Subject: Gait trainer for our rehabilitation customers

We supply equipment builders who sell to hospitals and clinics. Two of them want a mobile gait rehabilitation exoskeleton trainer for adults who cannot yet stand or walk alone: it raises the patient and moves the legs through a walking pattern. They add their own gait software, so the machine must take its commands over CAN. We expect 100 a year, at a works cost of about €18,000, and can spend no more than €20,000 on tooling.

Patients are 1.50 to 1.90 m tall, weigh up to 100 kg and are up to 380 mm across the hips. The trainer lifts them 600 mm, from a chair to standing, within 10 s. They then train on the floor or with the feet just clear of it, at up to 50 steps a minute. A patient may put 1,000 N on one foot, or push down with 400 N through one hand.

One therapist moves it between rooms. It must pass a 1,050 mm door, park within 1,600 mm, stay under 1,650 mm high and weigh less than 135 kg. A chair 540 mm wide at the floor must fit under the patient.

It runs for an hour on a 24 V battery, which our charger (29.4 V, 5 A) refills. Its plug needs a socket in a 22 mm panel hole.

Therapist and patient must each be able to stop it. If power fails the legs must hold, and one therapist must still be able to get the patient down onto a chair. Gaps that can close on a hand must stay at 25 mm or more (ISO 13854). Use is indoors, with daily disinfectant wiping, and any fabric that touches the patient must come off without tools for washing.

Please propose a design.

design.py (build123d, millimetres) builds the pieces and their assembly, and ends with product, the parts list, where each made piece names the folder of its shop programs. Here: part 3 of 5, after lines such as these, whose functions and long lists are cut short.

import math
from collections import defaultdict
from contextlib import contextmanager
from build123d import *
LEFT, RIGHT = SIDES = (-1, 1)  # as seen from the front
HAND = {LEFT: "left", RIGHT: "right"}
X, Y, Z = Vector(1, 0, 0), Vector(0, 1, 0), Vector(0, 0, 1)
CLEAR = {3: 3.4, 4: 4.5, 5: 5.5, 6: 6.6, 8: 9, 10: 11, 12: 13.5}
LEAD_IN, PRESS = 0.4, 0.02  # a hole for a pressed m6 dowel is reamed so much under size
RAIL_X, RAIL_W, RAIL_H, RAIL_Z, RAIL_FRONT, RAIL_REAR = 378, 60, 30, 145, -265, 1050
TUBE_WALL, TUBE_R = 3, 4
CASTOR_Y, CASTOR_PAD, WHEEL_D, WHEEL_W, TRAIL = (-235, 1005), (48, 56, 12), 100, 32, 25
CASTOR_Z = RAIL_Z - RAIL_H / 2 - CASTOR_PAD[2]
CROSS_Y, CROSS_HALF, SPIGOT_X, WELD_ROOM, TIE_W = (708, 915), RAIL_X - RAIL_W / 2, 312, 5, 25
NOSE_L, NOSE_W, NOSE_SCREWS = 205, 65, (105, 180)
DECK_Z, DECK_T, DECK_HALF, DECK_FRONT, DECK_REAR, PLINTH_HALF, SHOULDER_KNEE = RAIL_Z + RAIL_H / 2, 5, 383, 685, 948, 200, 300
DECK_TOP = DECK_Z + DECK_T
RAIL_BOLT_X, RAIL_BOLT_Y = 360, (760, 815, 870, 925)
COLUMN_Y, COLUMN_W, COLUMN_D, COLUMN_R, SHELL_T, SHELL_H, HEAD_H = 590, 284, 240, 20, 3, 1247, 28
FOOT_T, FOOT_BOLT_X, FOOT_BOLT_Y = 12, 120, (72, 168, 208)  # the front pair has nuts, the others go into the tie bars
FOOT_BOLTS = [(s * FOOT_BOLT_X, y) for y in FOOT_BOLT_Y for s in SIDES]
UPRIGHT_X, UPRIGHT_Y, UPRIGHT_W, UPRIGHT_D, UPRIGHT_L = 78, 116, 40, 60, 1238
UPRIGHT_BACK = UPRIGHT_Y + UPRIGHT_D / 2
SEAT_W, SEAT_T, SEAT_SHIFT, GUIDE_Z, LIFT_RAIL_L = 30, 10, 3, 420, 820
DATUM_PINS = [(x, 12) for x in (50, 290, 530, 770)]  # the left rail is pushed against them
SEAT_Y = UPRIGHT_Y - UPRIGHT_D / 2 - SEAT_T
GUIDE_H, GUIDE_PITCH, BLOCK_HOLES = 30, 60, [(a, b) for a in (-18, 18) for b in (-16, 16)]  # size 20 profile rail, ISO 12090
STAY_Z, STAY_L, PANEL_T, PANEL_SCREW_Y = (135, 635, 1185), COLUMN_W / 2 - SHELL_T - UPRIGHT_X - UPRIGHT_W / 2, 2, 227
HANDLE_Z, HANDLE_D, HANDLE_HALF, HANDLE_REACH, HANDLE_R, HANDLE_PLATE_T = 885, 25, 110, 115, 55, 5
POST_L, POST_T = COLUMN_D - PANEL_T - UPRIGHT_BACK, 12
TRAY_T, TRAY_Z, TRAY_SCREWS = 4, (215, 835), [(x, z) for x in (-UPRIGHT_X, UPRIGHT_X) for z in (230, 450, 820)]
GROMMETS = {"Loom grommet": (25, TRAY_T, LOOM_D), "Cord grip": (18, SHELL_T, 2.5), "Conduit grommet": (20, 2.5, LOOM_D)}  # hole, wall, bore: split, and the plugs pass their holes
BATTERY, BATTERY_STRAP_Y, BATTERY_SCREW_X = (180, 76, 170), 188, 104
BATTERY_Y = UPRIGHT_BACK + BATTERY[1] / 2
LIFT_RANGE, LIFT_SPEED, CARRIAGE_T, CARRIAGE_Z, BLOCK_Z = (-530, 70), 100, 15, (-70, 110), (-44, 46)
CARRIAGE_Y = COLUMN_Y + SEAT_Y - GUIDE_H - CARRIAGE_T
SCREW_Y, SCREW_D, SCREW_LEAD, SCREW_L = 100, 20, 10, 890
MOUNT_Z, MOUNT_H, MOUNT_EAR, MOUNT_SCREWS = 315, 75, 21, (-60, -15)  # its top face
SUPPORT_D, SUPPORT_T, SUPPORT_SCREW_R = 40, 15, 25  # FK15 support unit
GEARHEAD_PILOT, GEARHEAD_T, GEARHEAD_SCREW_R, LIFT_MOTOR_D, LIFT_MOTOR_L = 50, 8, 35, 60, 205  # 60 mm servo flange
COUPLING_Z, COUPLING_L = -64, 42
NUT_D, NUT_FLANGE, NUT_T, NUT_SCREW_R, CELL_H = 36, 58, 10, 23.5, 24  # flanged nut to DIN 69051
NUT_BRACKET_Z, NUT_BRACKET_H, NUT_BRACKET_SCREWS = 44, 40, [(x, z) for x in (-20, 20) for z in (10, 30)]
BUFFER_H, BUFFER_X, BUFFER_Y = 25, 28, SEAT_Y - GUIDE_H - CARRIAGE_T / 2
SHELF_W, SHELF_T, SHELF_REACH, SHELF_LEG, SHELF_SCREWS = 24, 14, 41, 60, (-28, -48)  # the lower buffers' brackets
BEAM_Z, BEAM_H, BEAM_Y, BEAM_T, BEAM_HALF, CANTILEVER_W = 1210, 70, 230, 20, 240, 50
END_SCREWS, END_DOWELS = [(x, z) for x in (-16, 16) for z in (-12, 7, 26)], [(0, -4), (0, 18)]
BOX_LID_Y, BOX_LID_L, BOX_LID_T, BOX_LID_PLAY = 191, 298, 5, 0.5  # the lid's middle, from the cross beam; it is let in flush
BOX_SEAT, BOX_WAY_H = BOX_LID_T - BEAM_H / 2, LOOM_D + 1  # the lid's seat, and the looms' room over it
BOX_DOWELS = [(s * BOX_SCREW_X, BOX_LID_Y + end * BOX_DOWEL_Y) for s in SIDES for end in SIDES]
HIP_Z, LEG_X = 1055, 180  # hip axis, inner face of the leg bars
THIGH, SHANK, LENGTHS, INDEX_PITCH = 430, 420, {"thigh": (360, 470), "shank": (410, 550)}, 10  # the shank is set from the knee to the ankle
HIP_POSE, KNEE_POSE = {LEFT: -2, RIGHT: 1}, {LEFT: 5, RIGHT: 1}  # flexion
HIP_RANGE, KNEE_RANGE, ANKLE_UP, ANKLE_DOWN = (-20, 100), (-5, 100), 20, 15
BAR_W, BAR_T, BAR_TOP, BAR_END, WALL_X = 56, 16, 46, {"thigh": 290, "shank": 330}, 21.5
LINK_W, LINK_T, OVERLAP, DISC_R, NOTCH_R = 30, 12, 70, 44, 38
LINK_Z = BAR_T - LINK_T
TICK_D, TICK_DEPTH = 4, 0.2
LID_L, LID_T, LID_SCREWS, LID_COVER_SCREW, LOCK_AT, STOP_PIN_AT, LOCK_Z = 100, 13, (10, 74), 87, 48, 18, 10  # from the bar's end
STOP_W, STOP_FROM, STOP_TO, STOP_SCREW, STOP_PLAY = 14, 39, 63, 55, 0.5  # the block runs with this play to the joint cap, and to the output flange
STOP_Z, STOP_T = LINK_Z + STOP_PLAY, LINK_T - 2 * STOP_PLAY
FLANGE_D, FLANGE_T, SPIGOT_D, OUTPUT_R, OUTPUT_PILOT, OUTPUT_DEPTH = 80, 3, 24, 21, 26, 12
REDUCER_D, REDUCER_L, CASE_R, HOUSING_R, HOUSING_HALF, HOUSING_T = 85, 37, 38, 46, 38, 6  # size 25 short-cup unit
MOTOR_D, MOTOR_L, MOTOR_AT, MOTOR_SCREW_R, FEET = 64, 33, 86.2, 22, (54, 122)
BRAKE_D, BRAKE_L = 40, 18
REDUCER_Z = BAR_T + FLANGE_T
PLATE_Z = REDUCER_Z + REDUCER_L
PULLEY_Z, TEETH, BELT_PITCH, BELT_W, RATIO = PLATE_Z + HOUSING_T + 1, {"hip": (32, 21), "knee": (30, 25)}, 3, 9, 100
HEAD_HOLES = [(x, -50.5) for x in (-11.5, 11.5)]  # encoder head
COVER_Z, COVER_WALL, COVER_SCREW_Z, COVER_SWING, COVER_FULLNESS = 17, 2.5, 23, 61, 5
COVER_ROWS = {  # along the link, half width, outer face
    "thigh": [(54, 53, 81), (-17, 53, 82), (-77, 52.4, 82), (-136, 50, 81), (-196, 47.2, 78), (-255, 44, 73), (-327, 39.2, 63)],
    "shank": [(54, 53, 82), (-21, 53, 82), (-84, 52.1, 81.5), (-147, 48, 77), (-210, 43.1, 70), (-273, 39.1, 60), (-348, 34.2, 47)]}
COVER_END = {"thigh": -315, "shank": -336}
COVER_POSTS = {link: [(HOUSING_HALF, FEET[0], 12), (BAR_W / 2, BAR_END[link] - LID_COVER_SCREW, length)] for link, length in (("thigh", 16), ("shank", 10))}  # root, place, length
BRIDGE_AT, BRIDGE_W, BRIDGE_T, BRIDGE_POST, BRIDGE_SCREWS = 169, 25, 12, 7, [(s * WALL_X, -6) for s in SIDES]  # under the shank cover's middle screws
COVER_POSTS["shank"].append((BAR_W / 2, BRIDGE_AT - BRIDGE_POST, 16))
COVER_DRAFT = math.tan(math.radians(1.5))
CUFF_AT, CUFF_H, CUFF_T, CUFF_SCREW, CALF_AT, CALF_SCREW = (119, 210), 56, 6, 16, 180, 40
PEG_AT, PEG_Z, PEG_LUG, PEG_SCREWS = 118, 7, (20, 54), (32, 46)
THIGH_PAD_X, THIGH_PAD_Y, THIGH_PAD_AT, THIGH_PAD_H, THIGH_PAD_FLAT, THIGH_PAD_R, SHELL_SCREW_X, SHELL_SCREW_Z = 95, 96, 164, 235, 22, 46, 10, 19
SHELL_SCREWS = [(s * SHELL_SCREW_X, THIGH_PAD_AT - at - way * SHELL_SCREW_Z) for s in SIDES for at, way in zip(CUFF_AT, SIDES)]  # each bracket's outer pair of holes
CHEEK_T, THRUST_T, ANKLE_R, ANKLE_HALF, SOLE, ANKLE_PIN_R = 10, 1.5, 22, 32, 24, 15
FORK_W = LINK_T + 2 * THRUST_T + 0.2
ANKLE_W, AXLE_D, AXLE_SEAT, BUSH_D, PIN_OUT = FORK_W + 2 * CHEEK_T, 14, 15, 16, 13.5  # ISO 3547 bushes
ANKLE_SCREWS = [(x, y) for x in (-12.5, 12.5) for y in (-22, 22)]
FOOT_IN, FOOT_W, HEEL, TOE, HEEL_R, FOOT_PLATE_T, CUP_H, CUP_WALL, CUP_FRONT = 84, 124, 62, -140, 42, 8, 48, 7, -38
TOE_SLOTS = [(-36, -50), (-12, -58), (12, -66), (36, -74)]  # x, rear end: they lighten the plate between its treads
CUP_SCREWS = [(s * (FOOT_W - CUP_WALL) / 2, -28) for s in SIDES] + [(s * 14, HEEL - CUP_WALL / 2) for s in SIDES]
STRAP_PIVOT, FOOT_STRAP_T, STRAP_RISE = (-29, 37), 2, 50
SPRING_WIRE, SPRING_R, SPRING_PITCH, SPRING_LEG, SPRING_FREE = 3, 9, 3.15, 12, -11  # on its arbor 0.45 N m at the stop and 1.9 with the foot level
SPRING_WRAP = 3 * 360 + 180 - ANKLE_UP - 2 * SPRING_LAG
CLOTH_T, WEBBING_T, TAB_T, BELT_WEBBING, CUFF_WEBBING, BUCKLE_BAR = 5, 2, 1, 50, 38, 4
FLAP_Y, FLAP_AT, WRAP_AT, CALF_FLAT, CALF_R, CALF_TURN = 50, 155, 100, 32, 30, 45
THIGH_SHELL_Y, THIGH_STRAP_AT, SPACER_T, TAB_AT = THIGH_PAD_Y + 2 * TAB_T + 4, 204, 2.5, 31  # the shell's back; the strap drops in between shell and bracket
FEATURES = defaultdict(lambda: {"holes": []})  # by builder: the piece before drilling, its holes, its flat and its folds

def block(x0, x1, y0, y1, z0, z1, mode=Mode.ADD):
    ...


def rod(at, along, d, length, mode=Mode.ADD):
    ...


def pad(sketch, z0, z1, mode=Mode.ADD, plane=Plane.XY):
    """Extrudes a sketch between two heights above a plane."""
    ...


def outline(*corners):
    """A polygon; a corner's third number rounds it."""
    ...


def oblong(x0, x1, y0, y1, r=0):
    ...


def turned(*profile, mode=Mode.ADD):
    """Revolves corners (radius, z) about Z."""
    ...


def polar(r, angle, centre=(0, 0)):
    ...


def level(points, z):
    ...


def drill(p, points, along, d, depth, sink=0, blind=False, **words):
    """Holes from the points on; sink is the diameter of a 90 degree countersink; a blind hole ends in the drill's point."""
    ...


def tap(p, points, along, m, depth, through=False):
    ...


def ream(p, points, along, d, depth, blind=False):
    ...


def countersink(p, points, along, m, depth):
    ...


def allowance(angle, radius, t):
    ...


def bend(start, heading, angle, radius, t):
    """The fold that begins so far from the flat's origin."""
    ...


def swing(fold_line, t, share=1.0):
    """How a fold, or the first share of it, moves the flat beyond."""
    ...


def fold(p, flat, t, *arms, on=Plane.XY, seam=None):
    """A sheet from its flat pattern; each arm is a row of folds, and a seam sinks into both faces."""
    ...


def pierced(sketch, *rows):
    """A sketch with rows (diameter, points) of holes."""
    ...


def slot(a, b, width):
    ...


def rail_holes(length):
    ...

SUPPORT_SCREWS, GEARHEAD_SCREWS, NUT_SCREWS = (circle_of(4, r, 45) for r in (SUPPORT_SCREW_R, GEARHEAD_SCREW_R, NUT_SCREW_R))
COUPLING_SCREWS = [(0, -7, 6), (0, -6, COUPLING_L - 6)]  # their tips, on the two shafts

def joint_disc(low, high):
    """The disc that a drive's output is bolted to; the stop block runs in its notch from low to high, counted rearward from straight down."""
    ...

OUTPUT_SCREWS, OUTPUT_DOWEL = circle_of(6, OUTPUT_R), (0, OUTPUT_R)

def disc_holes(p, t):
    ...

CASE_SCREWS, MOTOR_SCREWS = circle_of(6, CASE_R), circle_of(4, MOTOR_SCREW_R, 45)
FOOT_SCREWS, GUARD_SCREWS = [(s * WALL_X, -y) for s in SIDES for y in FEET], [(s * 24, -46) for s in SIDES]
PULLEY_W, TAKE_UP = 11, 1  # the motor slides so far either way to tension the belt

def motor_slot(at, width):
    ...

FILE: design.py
SHAFT_FROM, WAVE_Z, KEY_Z, KEY_L, JOURNAL_D = REDUCER_Z - 3, PLATE_Z - 12, PLATE_Z - 6, 9, 10.01  # ground to m5 for the bearings


def make_input_shaft(stock=0.0):
    end, c, r = PULLEY_Z + PULLEY_W, LEAD_IN + stock, JOURNAL_D / 2 + stock
    with BuildPart() as p:
        turned((0, SHAFT_FROM), (r - c, SHAFT_FROM), (r, SHAFT_FROM + c), (r, SHAFT_FROM + 5), (6, SHAFT_FROM + 5), (6, WAVE_Z), (r, WAVE_Z), (r, end - c), (r - c, end), (0, end))
        FEATURES[p]["turned"] = p.part
        pad(slot((0, KEY_Z - KEY_L / 2 + 1.5), (0, KEY_Z + KEY_L / 2 - 1.5), 3), 3.2, 6, Mode.SUBTRACT, Plane.YZ)  # DIN 6885 keyway
        block(4.5, 6, -5, 5, PULLEY_Z + 1, end, Mode.SUBTRACT)
    return p.part


def make_key():
    with BuildPart() as p:
        pad(slot((0, 1.5 - KEY_L / 2), (0, KEY_L / 2 - 1.5), 3), 3.2, 6.2, plane=Plane.YZ)
    return p.part


def make_reducer_case():
    with BuildPart() as p:  # outline and ratings of a size 25 unit
        turned((29, 1), (REDUCER_D / 2 - 1, 1), (REDUCER_D / 2, 2), (REDUCER_D / 2, REDUCER_L), (33.8, REDUCER_L), (33.8, REDUCER_L - 1.2), (31.7, REDUCER_L - 1.2), (31.7, REDUCER_L),
               (29, REDUCER_L), (29, 11), (32, 8), (29, 5))
        drill(p, level(CASE_SCREWS, REDUCER_L), -Z, 4, 12)
    return p.part


def make_reducer_output():
    with BuildPart() as p:  # crossed roller race and flexspline cup
        turned((OUTPUT_PILOT / 2, 0), (28.95, 0), (28.95, 5), (31.95, 8), (28.95, 11), (28.95, REDUCER_L - 2), (28, REDUCER_L - 2), (28, 16), (10, 16), (10, 2.5), (OUTPUT_PILOT / 2, 2.5))
        drill(p, level([*OUTPUT_SCREWS, OUTPUT_DOWEL], 0), Z, 5, OUTPUT_DEPTH)
    return p.part


def make_wave_generator():
    low = WAVE_Z - REDUCER_Z
    with BuildPart() as p:
        turned((5.015, low), (9, low), (9, low + 2), (27.95, low + 2), (27.95, REDUCER_L - 2), (6.4, REDUCER_L - 2), (6.4, REDUCER_L), (5.015, REDUCER_L))
        block(0, 6.6, -1.5, 1.5, low, REDUCER_L, Mode.SUBTRACT)
    return p.part


def make_motor():
    with BuildPart() as p:
        turned((4.03, -MOTOR_L), (24, -MOTOR_L), (24, 6 - MOTOR_L), (MOTOR_D / 2, 6 - MOTOR_L), (MOTOR_D / 2, 0), (10.98, 0), (10.98, 2), (4.03, 2), (4.03, -5), (17, -5), (17, -24), (4.03, -24))
        drill(p, level(MOTOR_SCREWS, 0), -Z, 4, 8)
        block(-8, 8, -32, -20, -MOTOR_L, 6 - MOTOR_L)  # keyed socket
    return p.part


def make_motor_brake():
    with BuildPart() as p:  # springs close it when its current is cut
        turned((0, -BRAKE_L), (BRAKE_D / 2, -BRAKE_L, 1), (BRAKE_D / 2, 0), (4.03, 0), (4.03, -12), (0, -12))
    return p.part


def make_motor_rotor():
    end = PULLEY_Z + PULLEY_W - PLATE_Z
    with BuildPart() as p:
        turned((0, -MOTOR_L - 11), (4, -MOTOR_L - 11), (4, -23.95), (16.5, -23.95), (16.5, -5.05), (4, -5.05), (4, end), (0, end))
        block(3.5, 5, -4, 4, end - 10, end, Mode.SUBTRACT)
    return p.part


def pulley_radius(teeth):
    return teeth * BELT_PITCH / math.pi / 2 - 0.38  # HTD 3M


def make_pulley(teeth, bore, flanged):
    r = pulley_radius(teeth)
    with BuildPart() as p:
        with BuildSketch():
            Circle(r)
            with PolarLocations(r - 0.3, teeth):
                Circle(0.9, mode=Mode.SUBTRACT)
        extrude(amount=PULLEY_W)
        if flanged:
            for z in (0, PULLEY_W - 0.6):
                rod((0, 0, z), Z, 2 * r + 4, 0.6)
        rod((0, 0, 0), Z, bore + 0.03, PULLEY_W, Mode.SUBTRACT)
        rod((0, 0, 6), X, 3, r + 1, Mode.SUBTRACT)
    return p.part


def make_timing_belt(kind):
    big, small = map(pulley_radius, TEETH[kind])
    lean = math.degrees(math.asin((big - small) / MOTOR_AT))
    with BuildPart() as p:
        for grow, mode in ((1.2, Mode.ADD), (0, Mode.SUBTRACT)):
            with BuildSketch():
                with BuildLine():
                    upper = CenterArc((0, 0), big + grow, -lean, 180 + 2 * lean)
                    lower = CenterArc((0, -MOTOR_AT), small + grow, 180 + lean, 180 - 2 * lean)
                    Line(upper @ 1, lower @ 0)
                    Line(lower @ 1, upper @ 0)
                make_face()
            extrude(amount=BELT_W, mode=mode)
    return p.part


def make_ring(inner, outer, width):
    with BuildPart() as p:
        turned((inner / 2, 0), (outer / 2, 0), (outer / 2, width), (inner / 2, width))
    return p.part


def make_bearing_ring(seat_d, race, track):
    with BuildPart() as p:
        turned((seat_d / 2, 0), (race, 0), (race, 2), (track, 2.5), (race, 3), (race, 5), (seat_d / 2, 5))
    return p.part


def make_o_ring():
    with BuildPart() as p:
        Torus(32.75, 0.75)
    return p.part


def make_joint_cap():
    with BuildPart() as p:  # shuts the stop's notch on the patient's side
        with BuildSketch(mode=Mode.PRIVATE) as flat:
            Circle(DISC_R + 1)
        fold(p, flat.sketch, LINK_Z)
        countersink(p, level(OUTPUT_SCREWS, 0), Z, 5, LINK_Z)
    return p.part


def make_encoder_head():
    with BuildPart() as p:
        pad(pierced(oblong(-15, 15, -54, -47, 1), (CLEAR[3], HEAD_HOLES)), 0, 3)
        block(-7, 7, -54, -DISC_R - 0.5, 0, 9)
    return p.part


def make_stop_block():
    with BuildPart() as p:
        half = STOP_W / 2 - 0.03
        pad(outline((-half, -STOP_FROM, 0.5), (-half, -STOP_TO, 4), (half, -STOP_TO, 4), (half, -STOP_FROM, 0.5)), 0, STOP_T)
        tap(p, [(0, -STOP_SCREW, STOP_T)], -Z, 5, STOP_T, through=True)
    return p.part


# ---------------------------------------------------------------- legs

def cuff_screws(link):
    rows = [at + s * CUFF_SCREW for at in CUFF_AT for s in SIDES] if link == "thigh" else [CALF_AT + s * CALF_SCREW for s in SIDES]
    return [(s * WALL_X, -y) for y in rows for s in SIDES]

def make_bar(link):
    end, half, way = BAR_END[link], BAR_W / 2, LINK_W / 2 + 0.05
    head = end - OVERLAP - (LENGTHS[link][1] - LENGTHS[link][0]) - 4
    with BuildPart() as p:
        pad(oblong(-half, half, -end, -BAR_TOP, 2), 0, BAR_T)
        pad(oblong(-way, way, -end - 20, -head, 5.5), LINK_Z - 0.1, BAR_T, Mode.SUBTRACT)
        pad(oblong(-STOP_W / 2, STOP_W / 2, -STOP_TO - 0.1, -30, 3.5), STOP_Z, BAR_T, Mode.SUBTRACT)
        pad(motor_slot((0, 0), BRAKE_D + 1), LINK_Z - 0.1, BAR_T, Mode.SUBTRACT)
        countersink(p, level(FOOT_SCREWS, 0), Z, 5, BAR_T)
        countersink(p, [(0, -STOP_SCREW, 0)], Z, 5, STOP_Z)
        tap(p, level(HEAD_HOLES, BAR_T), -Z, 3, 7)
        if link == "shank":
            tap(p, [(x, y - BRIDGE_AT, BAR_T) for x, y in BRIDGE_SCREWS], -Z, 4, BAR_T, through=True)
            for s in SIDES:  # the peg's lug goes on whichever edge is in front
                tap(p, [(s * half, -PEG_AT - y, PEG_Z) for y in PEG_SCREWS], X * -s, 4, half - way, through=True)
        tap(p, level(cuff_screws(link) + [(s * WALL_X, y - end) for s in SIDES for y in LID_SCREWS], BAR_T), -Z, 5, BAR_T, through=True)
        for s in SIDES:
            tap(p, [(s * half, LOCK_AT - end, LOCK_Z)], X * -s, 8, half - way, through=True)
    return p.part


def make_bar_lid():
    half = BAR_W / 2
    with BuildPart() as p:
        pad(oblong(-half, half, 0, LID_L, 3), 0, LID_T)
        block(-14, 14, 0, LID_L, 7, LID_T, Mode.SUBTRACT)  # cable way
        drill(p, [(s * WALL_X, y, LID_T) for s in SIDES for y in LID_SCREWS], -Z, CLEAR[5], LID_T)
        ream(p, [(0, STOP_PIN_AT, 7)], -Z, 6 - PRESS, 7)
        for s in SIDES:
            tap(p, [(s * half, LID_COVER_SCREW, COVER_SCREW_Z - BAR_T)], X * -s, 3, 8)
    return p.part


def tongue_length(link):
    return LENGTHS[link][1] - BAR_END[link] + OVERLAP


def stop_slot(link):
    return slot(*[(0, length - BAR_END[link] + STOP_PIN_AT + end) for length, end in zip(LENGTHS[link], (0.5, -0.5))], 7)


def index_holes(p, link):
    drill(p, [(LINK_W / 2, length - BAR_END[link] + LOCK_AT, LOCK_Z - LINK_Z) for length in range(LENGTHS[link][0], LENGTHS[link][1] + 1, INDEX_PITCH)], -X, 4.2, 6, blind=True)


def length_ticks(link):
    """The middles of the round-bottomed ticks on a tongue's front edge; they are read at the bar's end."""
    return [(TICK_DEPTH - (LINK_W + TICK_D) / 2, length - BAR_END[link], 0) for length in range(LENGTHS[link][0], LENGTHS[link][1] + 1, INDEX_PITCH)]


def length_scale(link):
    add([Solid.make_cylinder(TICK_D / 2, LINK_T, Plane(at)) for at in length_ticks(link)], mode=Mode.SUBTRACT)


def make_knee_link():
    with BuildPart() as p:
        with BuildSketch() as s:
            add(joint_disc(*KNEE_RANGE))
            add(oblong(-LINK_W / 2, LINK_W / 2, 0, tongue_length("thigh"), 4))
            fillet([v for v in s.vertices() if abs(abs(v.X) - LINK_W / 2) < 0.01 and 30 < v.Y < 50], 12)
            add(stop_slot("thigh"), mode=Mode.SUBTRACT)
        extrude(amount=LINK_T)
        disc_holes(p, LINK_T)
        index_holes(p, "thigh")
        length_scale("thigh")
    return p.part


def make_ankle_link():
    with BuildPart() as p:
        with BuildSketch():
            Circle(LINK_W / 2)
            add(outline((-LINK_W / 2, 0), (LINK_W / 2, 0), (LINK_W / 2, tongue_length("shank"), 4), (-LINK_W / 2, tongue_length("shank"), 4)))
            add(stop_slot("shank"), mode=Mode.SUBTRACT)
        extrude(amount=LINK_T)
        ream(p, [(0, 0, LINK_T)], -Z, AXLE_SEAT, LINK_T)
        ream(p, [(0, ANKLE_PIN_R, LINK_T)], -Z, 5 - PRESS, LINK_T)
        index_holes(p, "shank")
        length_scale("shank")
    return p.part


LOCK_L, LEVER_T = 45, 10


def make_lock_screw():
    with BuildPart() as p:
        turned((0, 0), (2.7, 0), (3, 0.3), (3, 2), (4, 3), (4, 17), (3.1, 17), (3.1, 20), (5, 20), (5, LOCK_L - LEVER_T), (3.98, LOCK_L - LEVER_T), (3.98, LOCK_L - LEAD_IN), (3.6, LOCK_L), (0, LOCK_L))
        drill(p, [(0, 4, LOCK_L - LEVER_T / 2)], -Y, 3 - PRESS, 8, ream=True)
    return p.part


def make_lock_lever():
    with BuildPart() as p:
        pad(oblong(-8, 27, -8, 8, 3), 0, LEVER_T)
        block(8, 20, -8, 8, LEVER_T - 3, LEVER_T, Mode.SUBTRACT)  # thumb rest
        ream(p, [(0, 0, LEVER_T)], -Z, 8, LEVER_T)
        drill(p, [(0, 8, LEVER_T / 2)], -Y, 3 - PRESS, 16, ream=True)
    return p.part


def make_plunger_body():
    with BuildPart() as p:
        with BuildSketch():
            RegularPolygon(5, 6, major_radius=False)
        extrude(amount=6)
        rod((0, 0, 0), -Z, 8, 12)
        rod((0, 0, -12), Z, 4.06, 18, Mode.SUBTRACT)
        rod((0, 0, -8), Z, 5.6, 7, Mode.SUBTRACT)
    return p.part


def make_plunger_pin():
    with BuildPart() as p:
        turned((0, -17.5), (1.6, -17.5), (2, -17), (2, -8), (2.75, -8), (2.75, -6), (2, -6), (2, 6.2), (4, 6.2), (4, 14), (6, 16), (6, 20, 2), (0, 20))
    return p.part


def cover_body(link, wall):
    """A leg cover's outside, or the room in it."""
    rows, sections, fullness = COVER_ROWS[link], [], COVER_FULLNESS + wall / 9  # fuller inside, for an even wall at the corners
    for k, (y, half, out) in enumerate(rows):
        y += wall * ((k == 0) - (k == len(rows) - 1))
        a, b, rim = half - wall, out - COVER_Z - wall, COVER_Z - 2 * wall
        lean = 2 * COVER_DRAFT * ((k == len(rows) - 1) - (k == 0))
        rays = [polar(1, angle) for angle in range(15, 180, 15)]
        reach = [(abs(c) ** fullness + abs(s) ** fullness) ** (-1 / fullness) for c, s in rays]
        points = [(a, y, rim), *[(a * c * r, y, COVER_Z + b * s * r) for (c, s), r in zip(rays, reach)], (-a, y, rim)]
        points = [(x * (1 - COVER_DRAFT * (z - COVER_Z) / a), y + lean * (z - COVER_Z), z) for x, y, z in points]
        ways = [Vector(-COVER_DRAFT, s * lean, s) * (points[1][2] - rim) for s in (1, -1)]
        sections.append(Wire([Edge.make_spline(points, ways, parameters=list(range(len(points))), scale=False), Edge.make_line(points[-1], points[0])]))
    return Solid.make_loft(sections)


def cover_trims(link, side):
    """What is routed off a formed cover's ends: as seen from its edge, and as seen from its face."""
    end, knee = COVER_END[link], -LENGTHS[link][0]
    if link == "shank":
        return [outline((20, 0), (23, 68, 20), (35, 76), (35, 85), (60, 85), (60, 0)), outline((end + 32, 0), (end, 43), (end, 85), (end - 20, 85), (end - 20, 0))], []
    with BuildSketch() as s:  # clears the bent knee of the shortest thigh
        with Locations((0, knee)):
            Circle(COVER_SWING)
        add(outline((0, knee + 57), (side * 60, knee + 97), (side * 60, knee), (0, knee)))
        add(oblong(-60, 60, knee, end))
    return [outline((-41, 0), (-40, 37, 7), (17, 37, 6), (21, 67, 20), (35, 76), (35, 85), (60, 85), (60, 0))], [s.sketch]


def make_leg_cover(link, side=RIGHT):
    with BuildPart() as p:
        add(cover_body(link, 0))
        add(cover_body(link, COVER_WALL), mode=Mode.SUBTRACT)
        for trims, plane in zip(cover_trims(link, side), (Plane.YZ, Plane.XY)):
            for trim in trims:
                pad(trim, -90, 90, Mode.SUBTRACT, plane)
        for s in SIDES:
            drill(p, [(s * (x + length + 3), -y, COVER_SCREW_Z) for x, y, length in COVER_POSTS[link]], X * -s, CLEAR[3], 4)
    return p.part


def make_cover_bridge():
    with BuildPart() as p:
        block(-BAR_W / 2, BAR_W / 2, -BRIDGE_W / 2, BRIDGE_W / 2, 0, BRIDGE_T)
        drill(p, level(BRIDGE_SCREWS, BRIDGE_T), -Z, CLEAR[4], BRIDGE_T)
        for s in SIDES:
            tap(p, [(s * BAR_W / 2, BRIDGE_POST, COVER_SCREW_Z - BAR_T)], X * -s, 3, 8)
    return p.part


def make_cover_post(length):
    with BuildPart() as p:
        with BuildSketch():
            RegularPolygon(2.75, 6, major_radius=False)
        extrude(amount=length)
        rod((0, 0, 0), -Z, 3, 6)
        rod((0, 0, length), -Z, 3, 7, Mode.SUBTRACT)
    return p.part


def make_peg_lug():
    w, length = PEG_LUG
    with BuildPart() as p:
        block(-6, 6, -w / 2, w / 2, -length, 0)
        tap(p, [(0, 0, 0)], -Z, 5, 9)
        countersink(p, [(0, -w / 2, -z) for z in PEG_SCREWS], Y, 4, w)
    return p.part


def make_strap_peg():
    with BuildPart() as p:  # the open calf strap is hung on it
        turned((0, -8), (2.5, -8), (2.5, 0), (5, 0), (5, 46), (8, 47), (8, 53, 3), (0, 53))
    return p.part


CUFF_R = 8


def make_cuff_bracket():
    start = THIGH_SHELL_Y + SPACER_T - CUFF_R
    middle = LEG_X - THIGH_PAD_X
    end = start + allowance(90, CUFF_R, CUFF_T) + middle - CUFF_T - CUFF_R + SHELL_SCREW_X + 9
    with BuildPart() as p:
        flat = pierced(oblong(-BAR_W / 2 - 3, end, -CUFF_H / 2, CUFF_H / 2, 6), (6, [(a * WALL_X, b * CUFF_SCREW) for a in SIDES for b in SIDES]))
        fold(p, flat, CUFF_T, [bend(start, 0, 90, CUFF_R, CUFF_T)])
        tap(p, [(start + CUFF_R + CUFF_T, b * SHELL_SCREW_Z, middle + a * SHELL_SCREW_X) for a in SIDES for b in SIDES], -X, 5, CUFF_T, through=True)
    return p.part


def make_thigh_shell():
    edge = THIGH_PAD_FLAT + allowance(55, THIGH_PAD_R, 4) + 8
    with BuildPart() as p:
        fold(p, oblong(-edge, edge, -90, 80, 6), 4, *[[bend(THIGH_PAD_FLAT, h, 55, THIGH_PAD_R, 4)] for h in (0, 180)])
        countersink(p, level(SHELL_SCREWS, 4), -Z, 5, 4)
    return p.part


def make_thigh_pad(layer):
    r = THIGH_PAD_R - layer * CLOTH_T
    edge = 2 * THIGH_PAD_FLAT + allowance(90, r, CLOTH_T)
    with BuildPart() as p:
        fold(p, oblong(-edge, edge, -THIGH_PAD_H / 2, THIGH_PAD_H / 2, 65), CLOTH_T, *[[bend(THIGH_PAD_FLAT, h, 90, r, CLOTH_T)] for h in (0, 180)])
    return p.part


def make_calf_bracket():
    with BuildPart() as p:  # the calf strap runs between the two
        fold(p, pierced(oblong(-BAR_W / 2 - 3, BAR_W / 2 + 3, -20, 20, 6), (6, [(s * WALL_X, 0) for s in SIDES])), CUFF_T)
    return p.part


def make_calf_shell():
    r = CALF_R + CLOTH_T
    with BuildPart() as p:
        fold(p, oblong(-BAR_W / 2 - 1, CALF_FLAT + allowance(CALF_TURN, r, 4) + 12, -62, 62, 8), 4, [bend(CALF_FLAT, 0, CALF_TURN, r, 4)])
        countersink(p, [(a * WALL_X, b * CALF_SCREW, 4) for a in SIDES for b in SIDES], -Z, 5, 4)
    return p.part


# ---------------------------------------------------------------- ankles and feet

def ankle_outline():
    with BuildSketch() as s:
        with BuildLine():
            crown = CenterArc((0, 0), ANKLE_R, 50, 80)
            Polyline(crown @ 1, (-ANKLE_HALF, 2), (-ANKLE_HALF, -SOLE), (ANKLE_HALF, -SOLE), (ANKLE_HALF, 2), crown @ 0)
        make_face()
    return s.sketch


def ankle_slot():
    with BuildSketch() as s:
        with BuildLine(mode=Mode.PRIVATE):
            path = CenterArc((0, 0), ANKLE_PIN_R, 90 - ANKLE_DOWN + 0.8, ANKLE_UP + ANKLE_DOWN - 1.6)
        SlotArc(path, 5.4)
    return s.sketch


def make_ankle_block():
    half = ANKLE_W / 2
    with BuildPart() as p:
        pad(ankle_outline(), -half, half)
        pad(ankle_slot(), -half, half, Mode.SUBTRACT)
        block(-ANKLE_HALF, ANKLE_HALF, -LINK_W / 2 - 1, 30, -FORK_W / 2, FORK_W / 2, Mode.SUBTRACT)
        ream(p, [(0, 0, half)], -Z, BUSH_D, ANKLE_W)
        for s in SIDES:
            ream(p, [(0, -ANKLE_PIN_R, s * half)], Z * -s, 5 - PRESS, 7.5, blind=True)
        tap(p, [(y, -SOLE, x) for x, y in ANKLE_SCREWS], Y, 5, 14)
    return p.part


CAP_H, CAP_GAP = 17, 0.5


def make_ankle_pin():
    low, top, half, c = -ANKLE_W / 2, ANKLE_W / 2 + CAP_GAP + CAP_H - 3, LINK_T / 2 + 1, LEAD_IN
    r, tight = AXLE_D / 2 - 0.015, AXLE_SEAT / 2 + 0.025  # f7 in the bushes, 0.05 tight in the link; the outer end is the spring's arbor
    with BuildPart() as p:
        turned((0, low), (r - c, low), (r, low + c), (r, -half), (tight, 0.5 - half), (tight, half - 0.5), (r, half), (r, top - c), (r - c, top), (0, top))
        tap(p, [(0, 0, top)], -Z, 4, 11)
    return p.part


def make_ankle_cap():
    with BuildPart() as p:
        turned((19, 0), (ANKLE_R, 0), (ANKLE_R, 7), (19, CAP_H), (4.48, CAP_H), (2.25, CAP_H - 2.23), (2.25, CAP_H - 3), (19, CAP_H - 3))
    return p.part


def make_ankle_spring():
    with BuildPart() as p:
        with BuildLine():
            coil = Helix(SPRING_PITCH, SPRING_PITCH * SPRING_WRAP / 360, SPRING_R)
        with BuildSketch(Plane(coil @ 0, z_dir=coil % 0)):
            Circle(SPRING_WIRE / 2)
        sweep(is_frenet=True)
        for end, heading in zip(p.faces().filter_by(GeomType.PLANE).sort_by(Axis.Z), (-90, SPRING_WRAP + 90)):
            extrude(end, SPRING_LEG, dir=polar(1, heading))
    return p.part


def foot_plan(inset=0.0, ear=False):
    half = FOOT_W / 2 - inset
    out = FOOT_IN + ANKLE_W / 2 + 2
    tab = [(half, -ANKLE_HALF, 6), (out, -ANKLE_HALF, 4), (out, ANKLE_HALF + 2, 6), (half - 12, HEEL, HEEL_R)] if ear else [(half, HEEL - inset, HEEL_R - inset)]
    return outline((-half, TOE + inset, 30 - inset), (half, TOE + inset, 30 - inset), *tab, (-half, HEEL - inset, HEEL_R - inset))


def make_foot_plate():
    with BuildPart() as p:
        with BuildSketch(mode=Mode.PRIVATE) as flat:
            add(foot_plan(ear=True))
            for x, rear in TOE_SLOTS:
                add(slot((x, TOE + 22), (x, rear), 14), mode=Mode.SUBTRACT)
        fold(p, flat.sketch, FOOT_PLATE_T)
        drill(p, [(FOOT_IN + x, y, 0) for x, y in ANKLE_SCREWS], Z, CLEAR[5], FOOT_PLATE_T)
        drill(p, level(CUP_SCREWS, 0), Z, 3.2, FOOT_PLATE_T)
    return p.part


def make_tread():
    with BuildPart() as p:
        fold(p, foot_plan(CUP_WALL + 0.5), 3)
    return p.part


def make_heel_cup():
    with BuildPart() as p:
        pad(foot_plan(), 0, CUP_H)
        pad(foot_plan(CUP_WALL), 0, CUP_H, Mode.SUBTRACT)
        fillet(p.edges().group_by(Axis.Z)[-1], 2)
        pad(outline((CUP_FRONT - 8, -1), (80, -1), (80, CUP_H + 1), (CUP_FRONT, CUP_H + 1, 10)), -70, 70, Mode.INTERSECT, Plane.YZ)
        for z in (17, 27, 37):
            pad(slot((-21, z), (21, z), 5.5), -HEEL - 1, -HEEL + 15, Mode.SUBTRACT, Plane.XZ)
            pad(slot((-14, z), (26, z), 5.5), -70, 70, Mode.SUBTRACT, Plane.YZ)
        drill(p, level(CUP_SCREWS, 0), Z, 2.3, 11)
        for s in SIDES:
            countersink(p, [(s * (FOOT_W / 2 - CUP_WALL), *STRAP_PIVOT)], X * s, 4, CUP_WALL)
    return p.part


def make_ladder_strap():
    root, bow = (62, 0, 5, 30), (112, 0, -40, 60)
    slots, length = range(87, 158, 7), allowance(*bow[2:], FOOT_STRAP_T)
    with BuildPart() as p:
        with BuildSketch(mode=Mode.PRIVATE) as flat:
            add(pierced(slot((0, 0), (164, 0), 18), (4.3, [(0, 0)])))
            with Locations(*[(x, 0) for x in slots]):
                Rectangle(3, 10, mode=Mode.SUBTRACT)
        fold(p, flat.sketch, FOOT_STRAP_T, [root, bow])
        shares = {x: (x - bow[0]) / length + 0.5 for x in slots}
        with Locations(*[swing(root, FOOT_STRAP_T) * swing(bow, FOOT_STRAP_T, share) * Pos(x, 0, FOOT_STRAP_T / 2) for x, share in shares.items() if 0 < share < 1]):  # the slots run on round the bow
            Box(3, 10, 2 * FOOT_STRAP_T, mode=Mode.SUBTRACT)
    return p.part


INSTEP_FOLDS, RATCHET_AT = [(18, 0, 31, 15), (56, 0, -66, 25), (97, 0, -20, 12), (115, 0, -18, 12)], 80


def make_instep_strap():
    with BuildPart() as p:
        with BuildSketch(mode=Mode.PRIVATE) as flat:
            add(pierced(outline((-9, -9, 8), (30, -9), (40, -13), (152, -13, 8), (152, 13, 8), (40, 13), (30, 9), (-9, 9, 8)), (4.3, [(0, 0), (RATCHET_AT, 0)])))
            with Locations((115, 0)), GridLocations(9, 26, 6, 2):  # notched edges let it follow the instep
                Rectangle(2, 7, mode=Mode.SUBTRACT)
        fold(p, flat.sketch, FOOT_STRAP_T, INSTEP_FOLDS)
    return p.part


def make_ratchet():
    with BuildPart() as p:
        pad(pierced(oblong(-9, 9, -12, 12), (4, [(0, 0)])), 0, 4)
        for s in SIDES:
            pad(outline((-9, 0), (9, 0), (9, 13, 4), (-9, 13, 4)), s * 11 - 1, s * 11 + 1, plane=Plane.XZ)
        pad(outline((7, 7), (7, 12), (-22, 16, 1), (-22, 13, 1), (-4, 7)), -10, 10, plane=Plane.XZ)
    return p.part


# ---------------------------------------------------------------- standard parts

def make_screw(kind, m, length):
    with BuildPart() as p:
        r = m / 2
        if kind == "Cap":
            d, top = {3: 5.5, 4: 7, 5: 8.5, 6: 10, 8: 13, 10: 16}[m], m
            head = [(r, 0), (d / 2, 0), (d / 2, 0.9 * m), (0.45 * d, m)]
        elif kind == "Countersunk":
            top, head = 0, [(r, -0.62 * m), (1.12 * m, 0)]
        elif kind == "Tapping":
            top, head = 0.83 * m, [(r, 0), (0.95 * m, 0), (0.95 * m, 0.48 * m), (0.63 * m, 0.83 * m)]
        elif kind == "Set":
            top, head = 0, [(r, 0)]
        else:
            d, top = (1.9 if m < 6 else 1.75) * m, 0.55 * m
            head = [(r, 0), (d / 2, 0), (d / 2, 0.08 * m), (0.4 * d, 0.34 * m), (0.22 * d, top)]
        tip = [(0.2 * r, -length), (r, 0.8 * m - length)] if kind == "Tapping" else [(0.8 * r, -length), (r, 0.1 * m - length)]
        turned((0, -length), *tip, *head, (0, top))
        with BuildSketch(Plane.XY.offset(top)):
            RegularPolygon((0.4 if kind == "Cap" else 0.25 if kind == "Set" else 0.3) * m, 6, major_radius=False)
        extrude(amount=-0.4 * m, mode=Mode.SUBTRACT)
    return p.part


def make_lock_nut(m):
    flats, hexagon, height = {4: (7, 3.2, 5), 10: (16, 8.4, 11.4)}[m]
    with BuildPart() as p:
        with BuildSketch():
            RegularPolygon(flats / 2, 6, major_radius=False)
        extrude(amount=hexagon)
        rod((0, 0, 0), Z, 0.9 * flats, height)
        rod((0, 0, 0), Z, m, height, Mode.SUBTRACT)
    return p.part


def make_clinch_nut():
    with BuildPart() as p:
        turned((2, -0.9), (2.7, -0.9), (2.7, 0), (3.95, 0), (3.95, 2), (2, 2))
    return p.part


def make_grommet(name):
    hole, wall, bore = GROMMETS[name]
    r, lip, barb = hole / 2, 2, 0.7
    with BuildPart() as p:
        turned((bore / 2, -lip), (r + lip, -lip, 1), (r + lip, 0), (r, 0), (r, wall), (r + barb, wall), (r - 0.5, wall + lip), (bore / 2, wall + lip))
    return p.part


def make_dowel(d, length):
    with BuildPart() as p:
        rod((0, 0, 0), Z, d, length)
        chamfer(p.edges().filter_by(GeomType.CIRCLE), 0.3)
    return p.part


# ---------------------------------------------------------------- where each copy goes, in the order of assembly

PLACES, BODIES = defaultdict(list), defaultdict(list, frame=[])
JOINS, JOINTS, STOPS, COUPLES, DRIVES, SPRINGS, SLINGS, BENDS, WHEELS, CABLES = ([] for _ in range(10))
STEPS = [[]]


def frame(origin, z, x=None):
    return Plane(origin, x_dir=x, z_dir=z).location


def point(place, *at):
    return [round(v, 3) for v in (place * Pos(*at)).position]


def direction(place, way):
    return [round(v, 6) for v in (place * Pos(way)).position - place.position]


def copy_of(piece, body, place):
    PLACES[piece].append(place)
    BODIES[body].append(f"{piece}-{len(PLACES[piece])}")
    return BODIES[body][-1]


def step(names, way=None, travel=40, **words):
    STEPS[-1].append({"put": list(names), **({"from": list(way), "travel": travel} if way is not None else {}), **words})


def put(piece, body, place, way=None, travel=40, join=None, **words):
    """One copy, in a step of its own; join is (kind, the copies it is joined to)."""
    name = copy_of(piece, body, place)
    step([name], way, travel, **words)
    JOINS.extend([name, other, join[0]] for other in (join or ())[1:])
    return name


def screws(piece, body, place, points, along, travel=None):
    """Screws whose heads bear at the points of a frame, and whose shanks point along."""
    names = [copy_of(piece, body, place * frame(at, -along)) for at in points]
    step(names, direction(place, -along), travel or float(piece.rpartition("x")[2]) + 2)
    return names


@contextmanager
def group(name, way=None, travel=40, **words):
    STEPS.append([])
    yield
    steps = STEPS.pop()
    STEPS[-1].append({"group": name, "steps": steps})
    step(["@" + name], way, travel, **words)


def joint(name, kind, on, moves, at, axis, **words):
    JOINTS.append({"name": name, "type": kind, "on": on, "moves": moves, "at": list(at), "axis": list(axis), **words})


COLUMN = Pos(0, COLUMN_Y, DECK_TOP)
FRONTAL, SAGITTAL = Plane.XZ.location, Plane.YZ.location  # a plate's Z points forward, or to the right
TRAY = COLUMN * Pos(0, UPRIGHT_BACK + TRAY_T, 0)
BACK = COLUMN * Pos(0, COLUMN_D, 0)
PELVIS = Pos(0, BEAM_Y, BEAM_Z)
BOX_LID = PELVIS * Pos(0, BEAM_T, BOX_SEAT)
HIP = Pos(0, 0, HIP_Z)


def facing_back(x, z):
    return frame((x, 0, z), Y, -X)


def limb(side, link):
    """The frame of a link at its upper joint, in the middle plane of the robot."""
    place = HIP * Rot(X=-HIP_POSE[side])
    if link != "thigh":
        place *= Pos(0, 0, -THIGH) * Rot(X=KNEE_POSE[side])
    if link == "foot":
        place *= Pos(0, 0, -SHANK) * Rot(X=-ANKLE_UP)
    return place


def outward(side):
    return frame((side * LEG_X, 0, 0), X * side, Y * side)


def plate_at(side, inner, t):
    """A plate that lies the same way round on both sides."""
    return Pos(side * (inner + t / 2) - t / 2, 0, 0) * SAGITTAL


def build_base():
    deck = put("Deck", "frame", Pos(0, COLUMN_Y, DECK_Z))
    tubes = [put(name, "frame", Pos(0, y, RAIL_Z), -Z, join=("weld", deck)) for name, y in zip(("Front cross tube", "Rear cross tube"), CROSS_Y)]
    for s in SIDES:
        put("Tie bar", "frame", Pos(s * FOOT_BOLT_X, COLUMN_Y, DECK_Z), -Z, join=("weld", deck, *tubes))
    for s in SIDES:
        front = Pos(s * RAIL_X, RAIL_FRONT, RAIL_Z)
        with group(f"{HAND[s]} rail", X * s, 90):
            rail = put(f"Base rail {HAND[s]}", "frame", front)
            put("Rail spigot", "frame", Pos(s * SPIGOT_X, CROSS_Y[0], RAIL_Z) * Rot(Z=180), X * -s, join=("weld", rail))
            for y in CASTOR_Y:
                put("Castor pad", "frame", Pos(s * RAIL_X, y, CASTOR_Z), -Z, join=("weld", rail))
        screws("Cap screw M8x20", "frame", Pos(), [(s * SPIGOT_X, CROSS_Y[0] - RAIL_W / 2, RAIL_Z)], Y)
        put("Nut bar", "frame", Pos(s * RAIL_BOLT_X, 0, DECK_Z - TUBE_WALL), Y, 320)
        screws("Button screw M8x20", "frame", Pos(), [(s * RAIL_BOLT_X, y, DECK_TOP) for y in RAIL_BOLT_Y], -Z)
        put("Tube plug", "frame", frame((s * RAIL_X, RAIL_REAR, RAIL_Z), Y, X), Y, join=("press", rail))
        put(f"Rail nose {HAND[s]}", "frame", front, Z)
        screws("Button screw M3x6", "frame", front, [(s * NOSE_W / 2, y, 0) for y in NOSE_SCREWS], X * -s)
        for y, end, kind in zip(CASTOR_Y, ("front", "rear"), ("Castor", "Brake castor")):
            top, name = Pos(s * RAIL_X, y, CASTOR_Z), f"{HAND[s]} {end}"
            axle = (s * RAIL_X, y + TRAIL, WHEEL_D / 2)
            parts = [copy_of(f"{kind} stem", "frame", top), copy_of(f"{kind} fork", f"{name} fork", top), copy_of(f"{kind} wheel", f"{name} wheel", frame(axle, X))]
            step(parts, -Z, 20)
            joint(f"{name} swivel", "hinge", "frame", f"{name} fork", top.position, Z)
            joint(f"{name} wheel", "hinge", f"{name} fork", f"{name} wheel", axle, X)
            WHEELS.append([f"{name} wheel", parts[2]])


def build_lift_drive():
    """Gearmotor, coupling and ball screw in one line; the nut lifts the carriage through the load cell."""
    mount, spindle = COLUMN * Pos(0, SCREW_Y, MOUNT_Z), "lift screw"
    flange, cell = mount * Pos(0, 0, -MOUNT_H), Pos(0, COLUMN_Y + SCREW_Y, BEAM_Z + NUT_BRACKET_Z - CELL_H)
    with group("lift drive", -Y, 150):
        put("Lift mount", "frame", mount)
        with group("ball screw", Z, 80):
            screw = [copy_of("Ball screw", spindle, mount), copy_of("Ball nut", "carriage", cell)]
            step(screw)
            step([copy_of("Screw support", "frame", mount), copy_of("Support rings", spindle, mount)], -Z, 70)
            put("Bearing nut", spindle, mount * Pos(0, 0, -21), -Z)
            coupling = mount * Pos(0, 0, COUPLING_Z)
            put("Coupling", spindle, coupling, -Z)
        screws("Cap screw M5x25", "frame", mount, level(SUPPORT_SCREWS, SUPPORT_T), -Z)
        motor = [copy_of("Lift motor", "frame", flange), copy_of("Lift motor shaft", spindle, flange)]
        step(motor, -Z)
        screws("Cap screw M5x20", "frame", flange, level(GEARHEAD_SCREWS, -GEARHEAD_T), Z)
        screws("Set screw M4x8", spindle, coupling * Pos(0, -8), COUPLING_SCREWS, Y, 45)
        put("Load cell", "carriage", cell, Z, 160)
        for s in SIDES:
            step([copy_of("Cap screw M6x20", "carriage", cell * frame(at, -Z)) for at in level(NUT_SCREWS, -NUT_T) if at[0] * s > 0], path=[[0, 0, -50], [120 * s, 0, 0]])
        put("Nut bracket", "carriage", cell * Pos(0, 0, CELL_H), Z, 140)
        screws("Cap screw M6x50", "carriage", cell, level(NUT_SCREWS, CELL_H + NUT_BRACKET_H), -Z)
    screws("Cap screw M8x30", "frame", COLUMN, [(s * UPRIGHT_X, SEAT_Y - MOUNT_EAR, MOUNT_Z + z) for s in SIDES for z in MOUNT_SCREWS], Y)
    joint(spindle, "hinge", "frame", spindle, mount.position, Z)
    COUPLES.append({"follows": spindle, "drive": "lift", "ratio": -360 / SCREW_LEAD, "between": screw, "unit": True})
    DRIVES.append({"joint": "lift", "by": motor, "rated": 3000, "peak": 3000, "speed": LIFT_SPEED, "brake": True})  # 1.27 N m x 5 x 80% on a lead of 10; 3000 rpm / 5

def build_lift():
    with group("column frame", Z):
        foot = put("Column foot", "frame", COLUMN)
        uprights = [put("Upright", "frame", COLUMN * Pos(s * UPRIGHT_X, UPRIGHT_Y, FOOT_T), Z, join=("weld", foot)) for s in SIDES]
        put("Battery stop", "frame", COLUMN * Pos(0, BATTERY_Y + BATTERY[1] / 2 + 0.3, FOOT_T), Z, join=("weld", foot))
        put("Column top", "frame", COLUMN * Pos(0, 0, FOOT_T + UPRIGHT_L), Z, join=("weld", *uprights))
        seats = [COLUMN * frame((s * UPRIGHT_X, SEAT_Y, GUIDE_Z), -Y, Z) for s in SIDES]
        for s, upright, place in zip(SIDES, uprights, seats):
            put("Rail seat", "frame", place, -Y, join=("weld", upright))
            put("Mount seat", "frame", place * Pos(MOUNT_Z - GUIDE_Z, 0, 0), -Y, join=("weld", upright))
            put("Handle post", "frame", COLUMN * Pos(s * UPRIGHT_X - POST_T / 2, UPRIGHT_BACK, HANDLE_Z) * SAGITTAL, Y, join=("weld", upright))
            for z in STAY_Z:
                put("Cover stay", "frame", COLUMN * frame((s * (UPRIGHT_X + UPRIGHT_W / 2), UPRIGHT_Y, z), Z, X * s), X * s, join=("weld", upright))
    screws("Cap screw M10x35", "frame", COLUMN, level(FOOT_BOLTS, FOOT_T), -Z)
    step([copy_of("Lock nut M10", "frame", COLUMN * frame(at, -Z)) for at in level(FOOT_BOLTS[:2], -DECK_T)], -Z)
    for at in level(DATUM_PINS, -8):
        put("Dowel 4x12", "frame", seats[0] * Pos(at), -Y, join=("press", "Rail seat-1"))
    blocks = []
    for s, place in zip(SIDES, seats):  # the right rail is set parallel to the left one as its screws are tightened
        put("Lift rail", "frame", place, -Y)
        screws("Cap screw M5x16", "frame", place, [(x, 0, 9) for x in rail_holes(LIFT_RAIL_L)], -Z)
        for z in BLOCK_Z:
            blocks.append(frame((s * UPRIGHT_X, COLUMN_Y + SEAT_Y, BEAM_Z + z), -Y, Z))
            put("Guide block", "carriage", blocks[-1], Z, 300)
        put("Buffer bracket", "frame", COLUMN * Pos(s * UPRIGHT_X, SEAT_Y, GUIDE_Z) * SAGITTAL, -Y)
        screws("Cap screw M8x30", "frame", place, [(x, 0, MOUNT_EAR) for x in SHELF_SCREWS], -Z)
    build_lift_drive()
    plate = Pos(0, CARRIAGE_Y + CARRIAGE_T, BEAM_Z) * FRONTAL
    with group("carriage", -Y):
        carriage = put("Carriage", "carriage", plate)
        for at in level(END_DOWELS, CARRIAGE_T - 10):
            put("Dowel 8x20", "carriage", plate * Pos(at), -Y, join=("press", carriage))
        with group("cantilever", -Y):
            cantilever = put("Cantilever", "carriage", PELVIS * Pos(0, BEAM_T, 0))
            for at in level(BOX_DOWELS, -BOX_LID_T):
                put("Dowel 5x20", "carriage", BOX_LID * Pos(at), -Z, join=("press", cantilever))
        screws("Cap screw M8x35", "carriage", plate, level(END_SCREWS, 0), Z)
    for place in blocks:
        screws("Cap screw M5x20", "carriage", place, level(BLOCK_HOLES, GUIDE_H + CARRIAGE_T), -Z)
    screws("Cap screw M8x35", "carriage", plate, [(x, NUT_BRACKET_Z + z, CARRIAGE_T) for x, z in NUT_BRACKET_SCREWS], -Z)
    joint("lift", "slide", "frame", "carriage", (0, COLUMN_Y + SEAT_Y, BEAM_Z), Z, range=list(LIFT_RANGE))
    for end, (x, y, z), way in zip(LIFT_RANGE, ((UPRIGHT_X, SEAT_Y - SHELF_REACH, GUIDE_Z), (BUFFER_X, BUFFER_Y, FOOT_T + UPRIGHT_L)), (Z, -Z)):
        buffers = [put("Buffer", "frame", COLUMN * frame((s * x, y, z), way), way, 15) for s in SIDES]
        STOPS.append({"joint": "lift", "at": end, "between": [carriage, buffers[0]]})


def panel_device(piece, place, wall):
    put(piece, "frame", place, direction(place, Z))
    put("Panel nut", "frame", place * Pos(0, 0, -wall), direction(place, -Z))
